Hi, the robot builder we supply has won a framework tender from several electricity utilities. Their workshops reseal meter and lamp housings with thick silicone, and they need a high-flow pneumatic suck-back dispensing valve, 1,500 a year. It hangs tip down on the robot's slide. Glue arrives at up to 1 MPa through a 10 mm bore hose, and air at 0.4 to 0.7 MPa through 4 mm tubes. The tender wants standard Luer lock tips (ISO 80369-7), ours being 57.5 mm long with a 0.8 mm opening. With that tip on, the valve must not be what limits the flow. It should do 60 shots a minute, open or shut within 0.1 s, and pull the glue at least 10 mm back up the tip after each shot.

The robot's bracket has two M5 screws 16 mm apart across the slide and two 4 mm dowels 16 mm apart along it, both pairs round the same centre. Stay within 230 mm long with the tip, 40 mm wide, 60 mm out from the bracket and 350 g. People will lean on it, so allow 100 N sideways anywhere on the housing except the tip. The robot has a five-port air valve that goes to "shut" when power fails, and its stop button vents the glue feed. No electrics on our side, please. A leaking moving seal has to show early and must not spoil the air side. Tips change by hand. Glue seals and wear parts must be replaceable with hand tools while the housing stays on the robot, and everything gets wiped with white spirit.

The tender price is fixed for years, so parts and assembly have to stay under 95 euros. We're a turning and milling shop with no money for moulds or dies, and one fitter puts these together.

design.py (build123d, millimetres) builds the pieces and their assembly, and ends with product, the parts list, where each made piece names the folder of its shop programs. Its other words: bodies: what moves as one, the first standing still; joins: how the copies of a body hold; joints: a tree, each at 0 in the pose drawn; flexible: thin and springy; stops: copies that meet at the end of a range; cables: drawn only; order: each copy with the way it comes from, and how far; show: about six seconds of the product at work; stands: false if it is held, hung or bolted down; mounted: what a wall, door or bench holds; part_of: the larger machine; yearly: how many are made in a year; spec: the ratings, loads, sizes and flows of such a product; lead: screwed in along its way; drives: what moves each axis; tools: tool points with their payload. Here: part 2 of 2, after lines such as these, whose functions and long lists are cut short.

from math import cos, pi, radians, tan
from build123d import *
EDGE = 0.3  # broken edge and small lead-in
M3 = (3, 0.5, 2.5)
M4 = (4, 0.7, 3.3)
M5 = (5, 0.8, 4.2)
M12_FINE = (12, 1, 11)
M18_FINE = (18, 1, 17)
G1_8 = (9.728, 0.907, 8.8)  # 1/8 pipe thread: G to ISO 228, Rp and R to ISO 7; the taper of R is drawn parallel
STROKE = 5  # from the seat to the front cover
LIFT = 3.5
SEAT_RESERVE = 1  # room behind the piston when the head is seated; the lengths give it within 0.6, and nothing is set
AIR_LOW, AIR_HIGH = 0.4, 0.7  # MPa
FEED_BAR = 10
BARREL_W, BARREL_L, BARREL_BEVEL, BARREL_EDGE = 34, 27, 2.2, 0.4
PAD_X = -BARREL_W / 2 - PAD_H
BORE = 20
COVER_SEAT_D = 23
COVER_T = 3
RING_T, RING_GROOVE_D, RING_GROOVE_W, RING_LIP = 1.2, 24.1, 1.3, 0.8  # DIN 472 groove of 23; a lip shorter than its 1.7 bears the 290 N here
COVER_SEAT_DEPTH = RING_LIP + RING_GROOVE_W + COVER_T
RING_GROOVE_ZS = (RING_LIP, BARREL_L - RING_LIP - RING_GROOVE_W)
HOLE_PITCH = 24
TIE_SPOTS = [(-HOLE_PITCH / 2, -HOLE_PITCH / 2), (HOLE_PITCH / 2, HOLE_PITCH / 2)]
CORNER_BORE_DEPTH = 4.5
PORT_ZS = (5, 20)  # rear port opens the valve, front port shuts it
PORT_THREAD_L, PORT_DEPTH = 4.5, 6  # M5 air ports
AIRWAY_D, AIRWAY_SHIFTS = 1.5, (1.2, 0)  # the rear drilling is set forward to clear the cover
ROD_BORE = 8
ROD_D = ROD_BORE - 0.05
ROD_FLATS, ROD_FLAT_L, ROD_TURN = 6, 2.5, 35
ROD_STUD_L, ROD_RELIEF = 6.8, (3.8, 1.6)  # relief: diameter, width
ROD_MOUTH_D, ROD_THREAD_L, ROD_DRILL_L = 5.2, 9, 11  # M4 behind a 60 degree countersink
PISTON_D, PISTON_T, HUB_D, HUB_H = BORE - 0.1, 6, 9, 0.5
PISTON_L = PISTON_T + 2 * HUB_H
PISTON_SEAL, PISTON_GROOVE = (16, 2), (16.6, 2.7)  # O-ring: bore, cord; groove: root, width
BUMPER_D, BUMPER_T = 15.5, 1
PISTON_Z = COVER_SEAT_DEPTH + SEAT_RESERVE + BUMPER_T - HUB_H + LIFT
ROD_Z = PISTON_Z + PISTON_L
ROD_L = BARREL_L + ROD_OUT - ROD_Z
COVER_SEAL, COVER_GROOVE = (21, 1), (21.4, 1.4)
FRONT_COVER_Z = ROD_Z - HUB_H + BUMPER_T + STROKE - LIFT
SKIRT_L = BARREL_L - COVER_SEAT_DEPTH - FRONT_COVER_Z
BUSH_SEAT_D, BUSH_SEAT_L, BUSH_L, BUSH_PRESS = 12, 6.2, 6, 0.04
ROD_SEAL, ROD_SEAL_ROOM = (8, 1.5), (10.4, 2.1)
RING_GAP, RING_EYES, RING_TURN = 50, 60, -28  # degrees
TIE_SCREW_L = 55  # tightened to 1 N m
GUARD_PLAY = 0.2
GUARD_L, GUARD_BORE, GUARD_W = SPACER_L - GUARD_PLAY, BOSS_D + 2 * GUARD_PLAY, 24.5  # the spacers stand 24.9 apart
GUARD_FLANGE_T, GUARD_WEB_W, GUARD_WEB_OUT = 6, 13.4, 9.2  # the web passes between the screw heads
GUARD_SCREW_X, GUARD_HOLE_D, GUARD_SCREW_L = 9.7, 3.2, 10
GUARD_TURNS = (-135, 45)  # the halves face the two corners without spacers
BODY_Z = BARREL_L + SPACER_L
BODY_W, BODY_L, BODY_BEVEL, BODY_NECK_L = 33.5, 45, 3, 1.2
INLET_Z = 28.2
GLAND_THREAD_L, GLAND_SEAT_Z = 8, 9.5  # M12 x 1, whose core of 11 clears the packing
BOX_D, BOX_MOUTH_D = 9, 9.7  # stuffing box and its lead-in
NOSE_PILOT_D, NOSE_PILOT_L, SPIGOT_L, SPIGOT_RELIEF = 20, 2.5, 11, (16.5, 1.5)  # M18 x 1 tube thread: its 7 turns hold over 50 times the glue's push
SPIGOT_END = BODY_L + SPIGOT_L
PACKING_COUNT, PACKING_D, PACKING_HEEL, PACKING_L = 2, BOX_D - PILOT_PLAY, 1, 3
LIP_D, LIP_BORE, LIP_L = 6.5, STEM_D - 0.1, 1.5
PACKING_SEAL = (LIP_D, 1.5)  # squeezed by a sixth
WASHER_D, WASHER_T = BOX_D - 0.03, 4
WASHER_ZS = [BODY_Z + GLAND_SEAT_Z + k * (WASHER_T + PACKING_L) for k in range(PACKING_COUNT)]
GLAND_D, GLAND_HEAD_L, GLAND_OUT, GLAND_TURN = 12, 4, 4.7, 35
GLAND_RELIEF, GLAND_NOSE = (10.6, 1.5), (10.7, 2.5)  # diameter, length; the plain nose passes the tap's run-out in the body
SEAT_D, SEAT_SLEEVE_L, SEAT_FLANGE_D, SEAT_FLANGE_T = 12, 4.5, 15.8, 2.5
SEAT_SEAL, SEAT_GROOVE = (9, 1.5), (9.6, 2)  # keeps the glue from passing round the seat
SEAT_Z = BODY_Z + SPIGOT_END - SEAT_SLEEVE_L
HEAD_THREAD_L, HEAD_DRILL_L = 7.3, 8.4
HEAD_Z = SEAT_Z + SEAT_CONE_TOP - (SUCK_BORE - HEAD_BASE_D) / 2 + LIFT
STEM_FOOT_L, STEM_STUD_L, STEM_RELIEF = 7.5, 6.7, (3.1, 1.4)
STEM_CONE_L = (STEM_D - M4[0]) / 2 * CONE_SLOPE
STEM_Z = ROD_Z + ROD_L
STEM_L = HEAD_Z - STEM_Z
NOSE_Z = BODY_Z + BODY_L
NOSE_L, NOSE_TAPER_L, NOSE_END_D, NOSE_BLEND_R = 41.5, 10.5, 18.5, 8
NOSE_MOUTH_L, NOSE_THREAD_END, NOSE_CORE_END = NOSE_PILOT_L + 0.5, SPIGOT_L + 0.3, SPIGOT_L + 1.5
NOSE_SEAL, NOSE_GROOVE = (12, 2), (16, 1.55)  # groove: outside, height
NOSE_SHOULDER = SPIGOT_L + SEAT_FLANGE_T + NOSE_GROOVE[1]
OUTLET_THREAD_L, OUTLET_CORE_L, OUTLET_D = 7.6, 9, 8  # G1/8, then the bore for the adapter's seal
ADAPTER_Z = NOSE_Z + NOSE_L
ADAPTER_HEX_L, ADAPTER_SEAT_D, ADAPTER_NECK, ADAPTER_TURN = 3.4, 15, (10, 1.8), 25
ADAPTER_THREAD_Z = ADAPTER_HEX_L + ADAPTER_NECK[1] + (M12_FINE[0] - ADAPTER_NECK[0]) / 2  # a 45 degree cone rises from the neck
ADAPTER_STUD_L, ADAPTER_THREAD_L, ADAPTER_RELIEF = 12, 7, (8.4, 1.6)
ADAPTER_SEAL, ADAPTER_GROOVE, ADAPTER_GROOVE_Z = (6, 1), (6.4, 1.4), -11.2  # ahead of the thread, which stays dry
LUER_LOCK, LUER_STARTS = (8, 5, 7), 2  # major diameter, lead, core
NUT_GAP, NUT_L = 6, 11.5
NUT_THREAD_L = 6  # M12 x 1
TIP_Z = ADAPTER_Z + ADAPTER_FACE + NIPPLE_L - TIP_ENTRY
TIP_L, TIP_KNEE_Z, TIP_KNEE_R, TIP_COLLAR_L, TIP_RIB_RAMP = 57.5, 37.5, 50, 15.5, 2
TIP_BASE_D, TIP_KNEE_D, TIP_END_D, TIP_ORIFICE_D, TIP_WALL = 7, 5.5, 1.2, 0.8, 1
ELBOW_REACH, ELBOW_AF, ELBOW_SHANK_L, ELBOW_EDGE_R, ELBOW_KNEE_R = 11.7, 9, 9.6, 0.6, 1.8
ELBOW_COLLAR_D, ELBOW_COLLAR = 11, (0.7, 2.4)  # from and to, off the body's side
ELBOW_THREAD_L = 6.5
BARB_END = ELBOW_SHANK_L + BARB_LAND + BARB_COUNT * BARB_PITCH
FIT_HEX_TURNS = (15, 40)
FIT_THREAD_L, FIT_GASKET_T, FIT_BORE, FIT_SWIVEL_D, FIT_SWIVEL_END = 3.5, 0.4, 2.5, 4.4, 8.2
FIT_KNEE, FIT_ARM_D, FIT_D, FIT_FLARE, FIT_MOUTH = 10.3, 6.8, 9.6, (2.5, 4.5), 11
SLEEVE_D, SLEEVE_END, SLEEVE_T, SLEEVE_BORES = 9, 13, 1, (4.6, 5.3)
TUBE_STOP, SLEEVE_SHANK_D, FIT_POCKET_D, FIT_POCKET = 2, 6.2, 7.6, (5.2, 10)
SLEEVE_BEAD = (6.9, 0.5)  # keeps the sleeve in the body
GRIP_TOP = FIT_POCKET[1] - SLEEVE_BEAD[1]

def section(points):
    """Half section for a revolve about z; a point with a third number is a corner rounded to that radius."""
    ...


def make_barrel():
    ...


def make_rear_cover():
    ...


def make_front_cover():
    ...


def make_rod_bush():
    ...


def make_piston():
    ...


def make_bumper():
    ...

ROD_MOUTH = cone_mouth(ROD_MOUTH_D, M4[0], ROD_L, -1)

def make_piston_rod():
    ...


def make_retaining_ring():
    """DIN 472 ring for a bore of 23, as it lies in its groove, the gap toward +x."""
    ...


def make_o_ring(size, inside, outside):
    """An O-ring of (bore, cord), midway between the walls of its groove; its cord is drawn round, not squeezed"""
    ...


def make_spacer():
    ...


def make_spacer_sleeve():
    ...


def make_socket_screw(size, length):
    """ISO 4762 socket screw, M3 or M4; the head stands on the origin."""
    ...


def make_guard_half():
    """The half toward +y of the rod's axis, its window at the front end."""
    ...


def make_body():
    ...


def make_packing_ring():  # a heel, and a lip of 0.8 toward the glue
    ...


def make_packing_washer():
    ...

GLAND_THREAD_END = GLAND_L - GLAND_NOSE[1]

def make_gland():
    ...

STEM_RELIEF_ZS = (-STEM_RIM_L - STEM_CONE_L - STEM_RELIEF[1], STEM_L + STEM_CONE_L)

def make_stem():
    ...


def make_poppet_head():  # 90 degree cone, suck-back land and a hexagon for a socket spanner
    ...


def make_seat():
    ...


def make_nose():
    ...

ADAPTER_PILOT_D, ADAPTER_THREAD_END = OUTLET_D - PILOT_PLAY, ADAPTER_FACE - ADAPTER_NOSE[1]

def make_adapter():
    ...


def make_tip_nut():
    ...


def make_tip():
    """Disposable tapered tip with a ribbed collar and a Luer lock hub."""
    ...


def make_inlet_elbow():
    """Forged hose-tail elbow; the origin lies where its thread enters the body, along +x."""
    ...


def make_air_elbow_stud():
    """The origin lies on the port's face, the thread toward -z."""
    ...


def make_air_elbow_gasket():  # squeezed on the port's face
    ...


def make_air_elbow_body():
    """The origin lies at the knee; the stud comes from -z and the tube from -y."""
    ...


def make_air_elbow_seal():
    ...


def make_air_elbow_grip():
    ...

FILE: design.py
def make_air_elbow_sleeve():
    under = SLEEVE_END - SLEEVE_T
    with BuildPart() as sleeve:
        revolve(section([(SLEEVE_BORES[0], GRIP_TOP), (SLEEVE_BEAD[0], GRIP_TOP), (SLEEVE_BEAD[0], FIT_POCKET[1]), (SLEEVE_SHANK_D, FIT_POCKET[1]),
                         (SLEEVE_SHANK_D, under), (SLEEVE_D, under), (SLEEVE_D, SLEEVE_END), (SLEEVE_BORES[1], SLEEVE_END)]), Axis.Z)
        fillet(sleeve.edges().group_by(Axis.Z)[-1], EDGE)
    return sleeve.part


if __name__ == "__main__":
    cover_seal = make_o_ring(COVER_SEAL, COVER_GROOVE[0], COVER_SEAT_D)
    retaining_ring, bumper, spacer, tie_screw = make_retaining_ring(), make_bumper(), make_spacer(), make_socket_screw(M4, TIE_SCREW_L)
    spacer_sleeve, packing_ring, packing_washer = make_spacer_sleeve(), make_packing_ring(), make_packing_washer()
    packing_seal = make_o_ring(PACKING_SEAL, LIP_D, BOX_D)
    stud, gasket, elbow_body = make_air_elbow_stud(), make_air_elbow_gasket(), make_air_elbow_body()
    tube_seal, grip, sleeve = make_air_elbow_seal(), make_air_elbow_grip(), make_air_elbow_sleeve()
    guard_half, guard_screw = make_guard_half(), make_socket_screw(M3, GUARD_SCREW_L)
    guards = [Location((0, 0, BARREL_L + GUARD_PLAY), (0, 0, turn)) for turn in GUARD_TURNS]
    ports = [Location((PAD_X, 0, z), (0, -90, 0)) for z in PORT_ZS]
    knees = [port * Pos(0, 0, FIT_KNEE) for port in ports]
    sockets = [knee * Rot(90, 0, 0) for knee in knees]
    rear_cover_z = COVER_SEAT_DEPTH - COVER_T
    assembly = Compound(children=[
        Location((0, 0, 0)) * make_barrel(),  # Barrel-1
        Location((0, 0, rear_cover_z)) * make_rear_cover(),  # Rear cover-1
        Location((0, 0, rear_cover_z + COVER_T / 2)) * cover_seal,  # Cover seal-1
        Location((0, 0, rear_cover_z - RING_T), (0, 0, RING_TURN)) * retaining_ring,  # Retaining ring-1
        Location((0, 0, PISTON_Z)) * make_piston(),  # Piston-1
        Location((0, 0, PISTON_Z + PISTON_L / 2)) * make_o_ring(PISTON_SEAL, PISTON_GROOVE[0], BORE),  # Piston seal-1
        Location((0, 0, PISTON_Z + HUB_H - BUMPER_T)) * bumper,  # Bumper-1
        Location((0, 0, ROD_Z - HUB_H)) * bumper,  # Bumper-2
        Location((0, 0, ROD_Z), (0, 0, ROD_TURN)) * make_piston_rod(),  # Piston rod-1
        Location((0, 0, FRONT_COVER_Z)) * make_front_cover(),  # Front cover-1
        Location((0, 0, FRONT_COVER_Z + BUSH_SEAT_L - BUSH_L)) * make_rod_bush(),  # Rod bush-1
        Location((0, 0, FRONT_COVER_Z + BUSH_SEAT_L + ROD_SEAL_ROOM[1] / 2)) * make_o_ring(ROD_SEAL, ROD_D, ROD_SEAL_ROOM[0]),  # Rod seal-1
        Location((0, 0, FRONT_COVER_Z + SKIRT_L + COVER_T / 2)) * cover_seal,  # Cover seal-2
        Location((0, 0, RING_GROOVE_ZS[1]), (0, 0, RING_TURN)) * retaining_ring,  # Retaining ring-2
        *[Location((x, y, BARREL_L - CORNER_BORE_DEPTH)) * spacer_sleeve for x, y in TIE_SPOTS],  # Spacer sleeve
        *[Location((x, y, BARREL_L)) * spacer for x, y in TIE_SPOTS],  # Spacer
        *[Location((x, y, CORNER_BORE_DEPTH), (180, 0, 0)) * tie_screw for x, y in TIE_SPOTS],  # Tie screw
        *[guard * guard_half for guard in guards],  # Guard half
        *[guard * Location((GUARD_SCREW_X, GUARD_FLANGE_T, GUARD_L / 2), (-90, 0, 0)) * guard_screw for guard in guards],  # Guard screw
        Location((0, 0, BODY_Z)) * make_body(),  # Body-1
        *[Location((0, 0, z + WASHER_T)) * packing_ring for z in WASHER_ZS],  # Packing ring
        *[Location((0, 0, z + WASHER_T + (PACKING_HEEL + PACKING_L) / 2)) * packing_seal for z in WASHER_ZS],  # Packing seal
        *[Location((0, 0, z)) * packing_washer for z in WASHER_ZS],  # Packing washer
        Location((0, 0, BODY_Z - GLAND_OUT), (0, 0, GLAND_TURN)) * make_gland(),  # Gland-1
        Location((0, 0, STEM_Z), (0, 0, ROD_TURN)) * make_stem(),  # Stem-1
        Location((0, 0, HEAD_Z)) * make_poppet_head(),  # Poppet head-1
        Location((0, 0, SEAT_Z)) * make_seat(),  # Seat-1
        Location((0, 0, SEAT_Z + SEAT_SLEEVE_L / 2)) * make_o_ring(SEAT_SEAL, SEAT_GROOVE[0], SEAT_D),  # Seat seal-1
        Location((0, 0, NOSE_Z + NOSE_SHOULDER - NOSE_GROOVE[1] / 2)) * make_o_ring(NOSE_SEAL, NOSE_SEAL[0], NOSE_GROOVE[0]),  # Nose seal-1
        Location((0, 0, NOSE_Z)) * make_nose(),  # Nose-1
        Location((0, 0, ADAPTER_Z + ADAPTER_GROOVE_Z + ADAPTER_GROOVE[1] / 2)) * make_o_ring(ADAPTER_SEAL, ADAPTER_GROOVE[0], OUTLET_D),  # Adapter seal-1
        Location((0, 0, ADAPTER_Z), (0, 0, ADAPTER_TURN)) * make_adapter(),  # Adapter-1
        Location((0, 0, TIP_Z)) * make_tip(),  # Tip-1
        Location((0, 0, ADAPTER_Z + NUT_GAP)) * make_tip_nut(),  # Tip nut-1
        Location((-BODY_W / 2, 0, BODY_Z + INLET_Z)) * make_inlet_elbow(),  # Inlet elbow-1
        *[port * Rot(0, 0, turn) * stud for port, turn in zip(ports, FIT_HEX_TURNS)],  # Air elbow stud
        *[port * gasket for port in ports],  # Air elbow gasket
        *[knee * elbow_body for knee in knees],  # Air elbow body
        *[socket * tube_seal for socket in sockets],  # Air elbow seal
        *[socket * grip for socket in sockets],  # Air elbow grip ring
        *[socket * sleeve for socket in sockets],  # Air elbow sleeve
    ])


def thread(size, male, start, end):
    """A thread between two heights on the piece's own axis, or between two points."""
    points = [[0, 0, at] if isinstance(at, (int, float)) else list(at) for at in (start, end)]
    return {"male": male, "d": size[0], "pitch": size[1], "from": points[0], "to": points[1]}


def made(folder, material, finish, *threads):
    return {"folder": folder, "material": material, "finish": finish, **({"threads": list(threads)} if threads else {})}


def o_ring(size, compound):
    return {"bought": f"ORING {size[0]}x{size[1]}", "material": compound, "finish": "black rubber"}


def cylinder_part(material, finish, grams, **more):  # such cylinders are sold with strokes in steps of 1 mm
    return {"bought": f"compact air cylinder, double acting, {BORE} bore x {STROKE + SEAT_RESERVE} stroke, M5 ports, M4 in the rod, 10 bar",
            "material": material, "finish": finish, "grams": grams, **more}


def air_elbow_part(material, finish, grams, **more):
    return {"bought": "push-in swivel elbow, 4 mm tube, M5, 10 bar", "material": material, "finish": finish, "grams": grams, **more}


def air_elbow(k):
    return [f"Air elbow {part}-{k}" for part in ("stud", "gasket", "body", "seal", "grip ring", "sleeve")]


DARK_BLUE, SATIN = "#393c5e anodised aluminium", "#aeafc0 anodised aluminium"
STAINLESS, BRIGHT, WHITE = "stainless steel", "#dcdce2 stainless steel", "#e6ebf6 plastic"
SHUT, OPEN = -LIFT, STROKE - LIFT
OPEN_AREA, SHUT_AREA = pi / 4 * BORE**2, pi / 4 * (BORE**2 - ROD_BORE**2)
HAND = 100  # N, a push from the side
UP, DOWN, PORT_SIDE, ACROSS_TIES = [0, 0, 1], [0, 0, -1], [-1, 0, 0], [1, -1, 0]
GLUE_IN = [-BODY_W / 2 - ELBOW_REACH, 0, BODY_Z + INLET_Z - BARB_END + 1]
CYLINDER_FIXED = ["Barrel-1", "Rear cover-1", "Cover seal-1", "Retaining ring-1", "Front cover-1", "Rod bush-1", "Rod seal-1", "Cover seal-2",
                  "Retaining ring-2"]
CYLINDER_MOVING = ["Piston-1", "Piston seal-1", "Bumper-1", "Bumper-2", "Piston rod-1"]

product = {
    "name": "Pneumatic suck-back dispensing valve",
    "yearly": 1500,
    "part_of": "dispensing robot",
    "stands": False,
    "mounted": ["Body-1"],  # by two screws and two dowels in its side, so that nose and cylinder come off in place; at work it hangs tip down
    "pieces": {
        "Barrel": cylinder_part("aluminium 6063-T6", SATIN, 45,
                                threads=[thread(M5, False, (PAD_X, 0, z), (PAD_X + PORT_THREAD_L, 0, z)) for z in PORT_ZS]),
        "Rear cover": cylinder_part("aluminium 6061-T6", "aluminium", 3.1),
        "Front cover": cylinder_part("aluminium 6061-T6", "aluminium", 3.9),
        "Rod bush": cylinder_part("phosphor bronze", "bronze", 3.3),
        "Piston": cylinder_part("aluminium 6061-T6", "aluminium", 4.1, threads=[thread(M5, False, PISTON_L, 0)]),
        "Bumper": cylinder_part("rubber NBR", "black rubber", 0.13),
        "Piston rod": cylinder_part("stainless steel 303", STAINLESS, 7.2,
                                    threads=[thread(M5, True, -ROD_STUD_L, -ROD_RELIEF[1]), thread(M4, False, ROD_MOUTH[1][1], ROD_L - ROD_THREAD_L)]),
        "Retaining ring": cylinder_part("spring steel", "blackened steel", 1.3),
        "Cover seal": cylinder_part("rubber NBR", "black rubber", 0.07),
        "Piston seal": cylinder_part("rubber NBR", "black rubber", 0.2),
        "Rod seal": cylinder_part("rubber NBR", "black rubber", 0.06),
        "Spacer": made("spacer", "acetal (POM)", WHITE),
        "Guard half": made("guard_half", "aluminium 6061-T6", DARK_BLUE),
        "Spacer sleeve": made("spacer_sleeve", "stainless steel 420", STAINLESS),  # bar as sold, quenched and tempered to a yield of 600 MPa
        "Body": made("body", "aluminium 6061-T6", DARK_BLUE, thread(M12_FINE, False, 0, GLAND_THREAD_L),
                     thread(M18_FINE, True, SPIGOT_END, BODY_L + NOSE_PILOT_L + SPIGOT_RELIEF[1])),
        "Packing ring": {**made("packing_ring", "PTFE", WHITE), "flexible": True},  # its thin lip is drawn at the free size
        "Packing washer": made("packing_washer", "acetal (POM)", WHITE),
        "Gland": made("gland", "stainless steel 303", STAINLESS, thread(M12_FINE, True, GLAND_THREAD_END, GLAND_HEAD_L + GLAND_RELIEF[1])),
        "Stem": made("stem", "stainless steel 316", STAINLESS, thread(M4, True, -STEM_FOOT_L, STEM_RELIEF_ZS[0]),
                     thread(M4, True, STEM_L + STEM_STUD_L, STEM_RELIEF_ZS[1] + STEM_RELIEF[1])),
        "Poppet head": made("poppet_head", "stainless steel 316", STAINLESS, thread(M4, False, STEM_CONE_L, HEAD_THREAD_L)),
        "Seat": made("seat", "acetal (POM)", WHITE),
        "Nose": made("nose", "aluminium 6061-T6", DARK_BLUE, thread(M18_FINE, False, NOSE_MOUTH_L, NOSE_THREAD_END),
                     thread(G1_8, False, NOSE_L, NOSE_L - OUTLET_THREAD_L)),
        "Adapter": made("adapter", "stainless steel 303", BRIGHT, thread(G1_8, True, -ADAPTER_THREAD_L, -ADAPTER_RELIEF[1]),
                        thread(M12_FINE, True, ADAPTER_THREAD_END, ADAPTER_THREAD_Z)),
        "Tip nut": made("tip_nut", "stainless steel 303", BRIGHT, thread(M12_FINE, False, 0, NUT_THREAD_L)),
        "Tie screw": {"bought": f"ISO4762 M4x{TIE_SCREW_L}", "finish": STAINLESS},
        "Guard screw": {"bought": f"ISO4762 M3x{GUARD_SCREW_L}", "finish": STAINLESS},
        "Packing seal": o_ring(PACKING_SEAL, "rubber FKM"),
        "Seat seal": o_ring(SEAT_SEAL, "rubber FKM"),
        "Nose seal": o_ring(NOSE_SEAL, "rubber FKM"),
        "Adapter seal": o_ring(ADAPTER_SEAL, "rubber FKM"),
        "Tip": {"bought": "disposable tapered dispensing tip, Luer lock hub ISO 80369-7, 0.8 mm orifice", "material": "PP",
                "finish": "#1fa8e8 clear plastic", "grams": 0.8},
        "Inlet elbow": {"bought": "hose-tail elbow for 10 mm hose, R1/8 taper thread with PTFE tape", "material": "brass CW617N", "finish": "#c9bba2 nickel", "grams": 17,
                        "threads": [thread(G1_8, True, (ELBOW_THREAD_L, 0, 0), (-ELBOW_COLLAR[0], 0, 0))]},
        "Air elbow stud": air_elbow_part("brass C360", "#b0aeb2 nickel", 2.2, threads=[thread(M5, True, -FIT_THREAD_L, 0)]),
        "Air elbow gasket": air_elbow_part("rubber NBR", "black rubber", 0.01),
        "Air elbow body": air_elbow_part("PBT-GF30", WHITE, 0.7),
        "Air elbow seal": air_elbow_part("rubber NBR", "black rubber", 0.1),
        "Air elbow grip ring": air_elbow_part("stainless spring steel 301", STAINLESS, 0.06),
        "Air elbow sleeve": air_elbow_part("acetal (POM)", WHITE, 0.1),
    },
    "bodies": {"frame": [], "plunger": [*CYLINDER_MOVING, "Stem-1", "Poppet head-1"]},
    "joins": [["Rod bush-1", "Front cover-1", "press"], ["Bumper-1", "Piston-1", "glue"], ["Bumper-2", "Piston-1", "glue"],
              ["Piston rod-1", "Piston-1", "glue"],  # screwed, with high-strength thread locker that also seals the thread
              ["Spacer sleeve-1", "Body-1", "press"], ["Spacer sleeve-2", "Body-1", "press"],
              ["Tip-1", "Adapter-1", "press"],  # the Luer taper, which seals
              # Screwed tight, with low-strength thread locker that a spanner or key undoes
              ["Stem-1", "Piston rod-1", "glue"], ["Poppet head-1", "Stem-1", "glue"], ["Tie screw-1", "Body-1", "glue"], ["Tie screw-2", "Body-1", "glue"],
              ["Guard screw-1", "Guard half-2", "glue"], ["Guard screw-2", "Guard half-1", "glue"]],
    "joints": [{"name": "stroke", "type": "slide", "on": "frame", "moves": "plunger", "at": [0, 0, BARREL_L], "axis": UP, "range": [SHUT, OPEN]}],
    # At the open stop the rod's end stays 1.5 short of the gland. That gap, 6.5 at most, lies inside the guard.
    "stops": [{"joint": "stroke", "at": SHUT, "between": ["Poppet head-1", "Seat-1"]},
              {"joint": "stroke", "at": OPEN, "between": ["Bumper-2", "Front cover-1"]}],
    # The cylinder is double acting; its weaker, closing side gives 106 N at 0.4 MPa and 185 N at 0.7 MPa. Against it stand 28 N of glue at 1 MPa
    # under the head, 5 N of suction, some 20 N of air seals and 17 N of packing, which leaves 36 N on the seat. Its speed is that in thin glue.
    "drives": [{"joint": "stroke", "by": ["Barrel-1", "Piston-1"], "rated": round(SHUT_AREA * AIR_LOW), "peak": round(SHUT_AREA * AIR_HIGH), "speed": 100}],
    "tools": [{"on": "Tip-1", "at": [0, 0, TIP_Z + TIP_L], "payload_kg": 0}],  # the tip carries nothing
    "order": [
        *[{"group": f"packing {k}", "steps": [{"put": [f"Packing ring-{k}"]}, {"put": [f"Packing seal-{k}"], "from": UP, "travel": 4}]} for k in (1, 2)],
        {"group": "seat", "steps": [{"put": ["Seat-1"]}, {"put": ["Seat seal-1"], "from": DOWN, "travel": 6}]},
        {"group": "cylinder", "steps": [{"put": CYLINDER_FIXED + CYLINDER_MOVING},
                                        {"put": ["Stem-1"], "from": UP, "travel": 10},  # tightened on its cone, flats against flats
                                        *[{"put": air_elbow(k), "from": PORT_SIDE, "travel": 10} for k in (1, 2)]]},
        {"group": "adapter", "steps": [{"put": ["Adapter-1"]}, {"put": ["Adapter seal-1"], "from": DOWN, "travel": 4}]},
        {"put": ["Body-1"]},
        {"put": ["Spacer sleeve-1", "Spacer sleeve-2"], "from": DOWN, "travel": 10},
        *[{"put": [part], "from": DOWN, "travel": 50} for k in (2, 1) for part in (f"@packing {k}", f"Packing washer-{k}")],
        {"put": ["Gland-1"], "from": DOWN, "travel": 35},  # tightened on its step
        {"put": ["Spacer-1", "Spacer-2"], "from": DOWN, "travel": 25},
        {"put": ["@cylinder"], "from": DOWN, "travel": 90},
        {"put": ["Tie screw-1", "Tie screw-2"], "from": DOWN, "travel": 60},  # tightened last, while air holds the head in the seat and so centres the cylinder
        {"put": ["@seat"], "from": UP, "travel": 20},
        {"put": ["Poppet head-1"], "from": UP, "travel": 10},  # tightened on its cone
        {"put": ["Nose seal-1"], "from": UP, "travel": 15},
        {"put": ["Nose-1"], "from": UP, "travel": 28},  # greased, and tightened on its shoulder with a strap
        {"put": ["@adapter"], "from": UP, "travel": 15},
        {"put": ["Tip nut-1"], "from": UP, "travel": 18},  # tightened on the adapter's face; it stays on when the tip is changed
        {"put": ["Tip-1"], "from": UP, "travel": 10, "lead": LUER_LOCK[1], "at": [0, 0, TIP_Z]},
        {"put": ["Inlet elbow-1"], "from": PORT_SIDE, "travel": 12},
        # The guard comes last, as a spanner holds the stem's flats while the head is tightened
        *[{"put": [f"Guard {part}-{k}"], "from": side, "travel": 25} for part in ("half", "screw") for k, side in ((1, ACROSS_TIES), (2, [-1, 1, 0]))],
    ],
    "show": [{"move": {"stroke": SHUT}, "seconds": 0.6},
             *[{"move": {"stroke": at}, "seconds": seconds} for _ in range(3) for at, seconds in ((OPEN, 0.4), (OPEN, 0.6), (SHUT, 0.4), (SHUT, 0.4))]],
    # Supply: no electric rail, board or sensor. Air at 0.4 to 0.7 MPa comes from the robot's five-port solenoid valve through two
    # 4 mm tubes: the rear elbow opens, the front elbow shuts. Glue comes at up to 1 MPa through a 10 mm hose on the barbed elbow.
    # The robot's stop button drops the solenoid, which shuts the valve, and vents the feed. The lines end at the fittings.
    "cables": [],
    "spec": {
        "size": [None, BARREL_W, round(TIP_Z + TIP_L)],
        "grams": 323,
        "mates": [["Barrel-1", f"holes {HOLE_PITCH}"], ["Body-1", "M5"]],
        "work": [{"drive": "stroke", "by": "fluid", "out": "stroke", "travel": STROKE, "newtons": 100,  # at the piston, for glue, seals and seat together
                  "rated": round(SHUT_AREA * AIR_LOW)}],
        "loads": [{"in": "Body-1", "bar": FEED_BAR}, {"in": "Nose-1", "bar": FEED_BAR}, {"in": "Barrel-1", "bar": 10 * AIR_HIGH},
                  {"joint": "stroke", "newtons": round(OPEN_AREA * AIR_HIGH)},
                  {"on": "Nose-1", "newtons": HAND, "way": ACROSS_TIES, "at": [0, 0, NOSE_Z + NOSE_L - NOSE_TAPER_L]},
                  {"on": "Barrel-1", "newtons": HAND, "way": ACROSS_TIES, "at": [0, 0, BARREL_L / 2]}],
        "flows": [{"of": "silicone adhesive", "bar": FEED_BAR, "in": GLUE_IN, "out": [0, 0, TIP_Z + TIP_L - 1],
                   "open": {"stroke": OPEN}, "shut": {"stroke": SHUT}, "bore": TIP_ORIFICE_D},
                  *[{"of": "air", "bar": 10 * AIR_HIGH, "in": [PAD_X - FIT_KNEE, -FIT_MOUTH, z], "out": [BORE / 2 - 0.8, 0, z + shift], "bore": AIRWAY_D}
                    for z, shift in zip(PORT_ZS, AIRWAY_SHIFTS)]],
    },
}
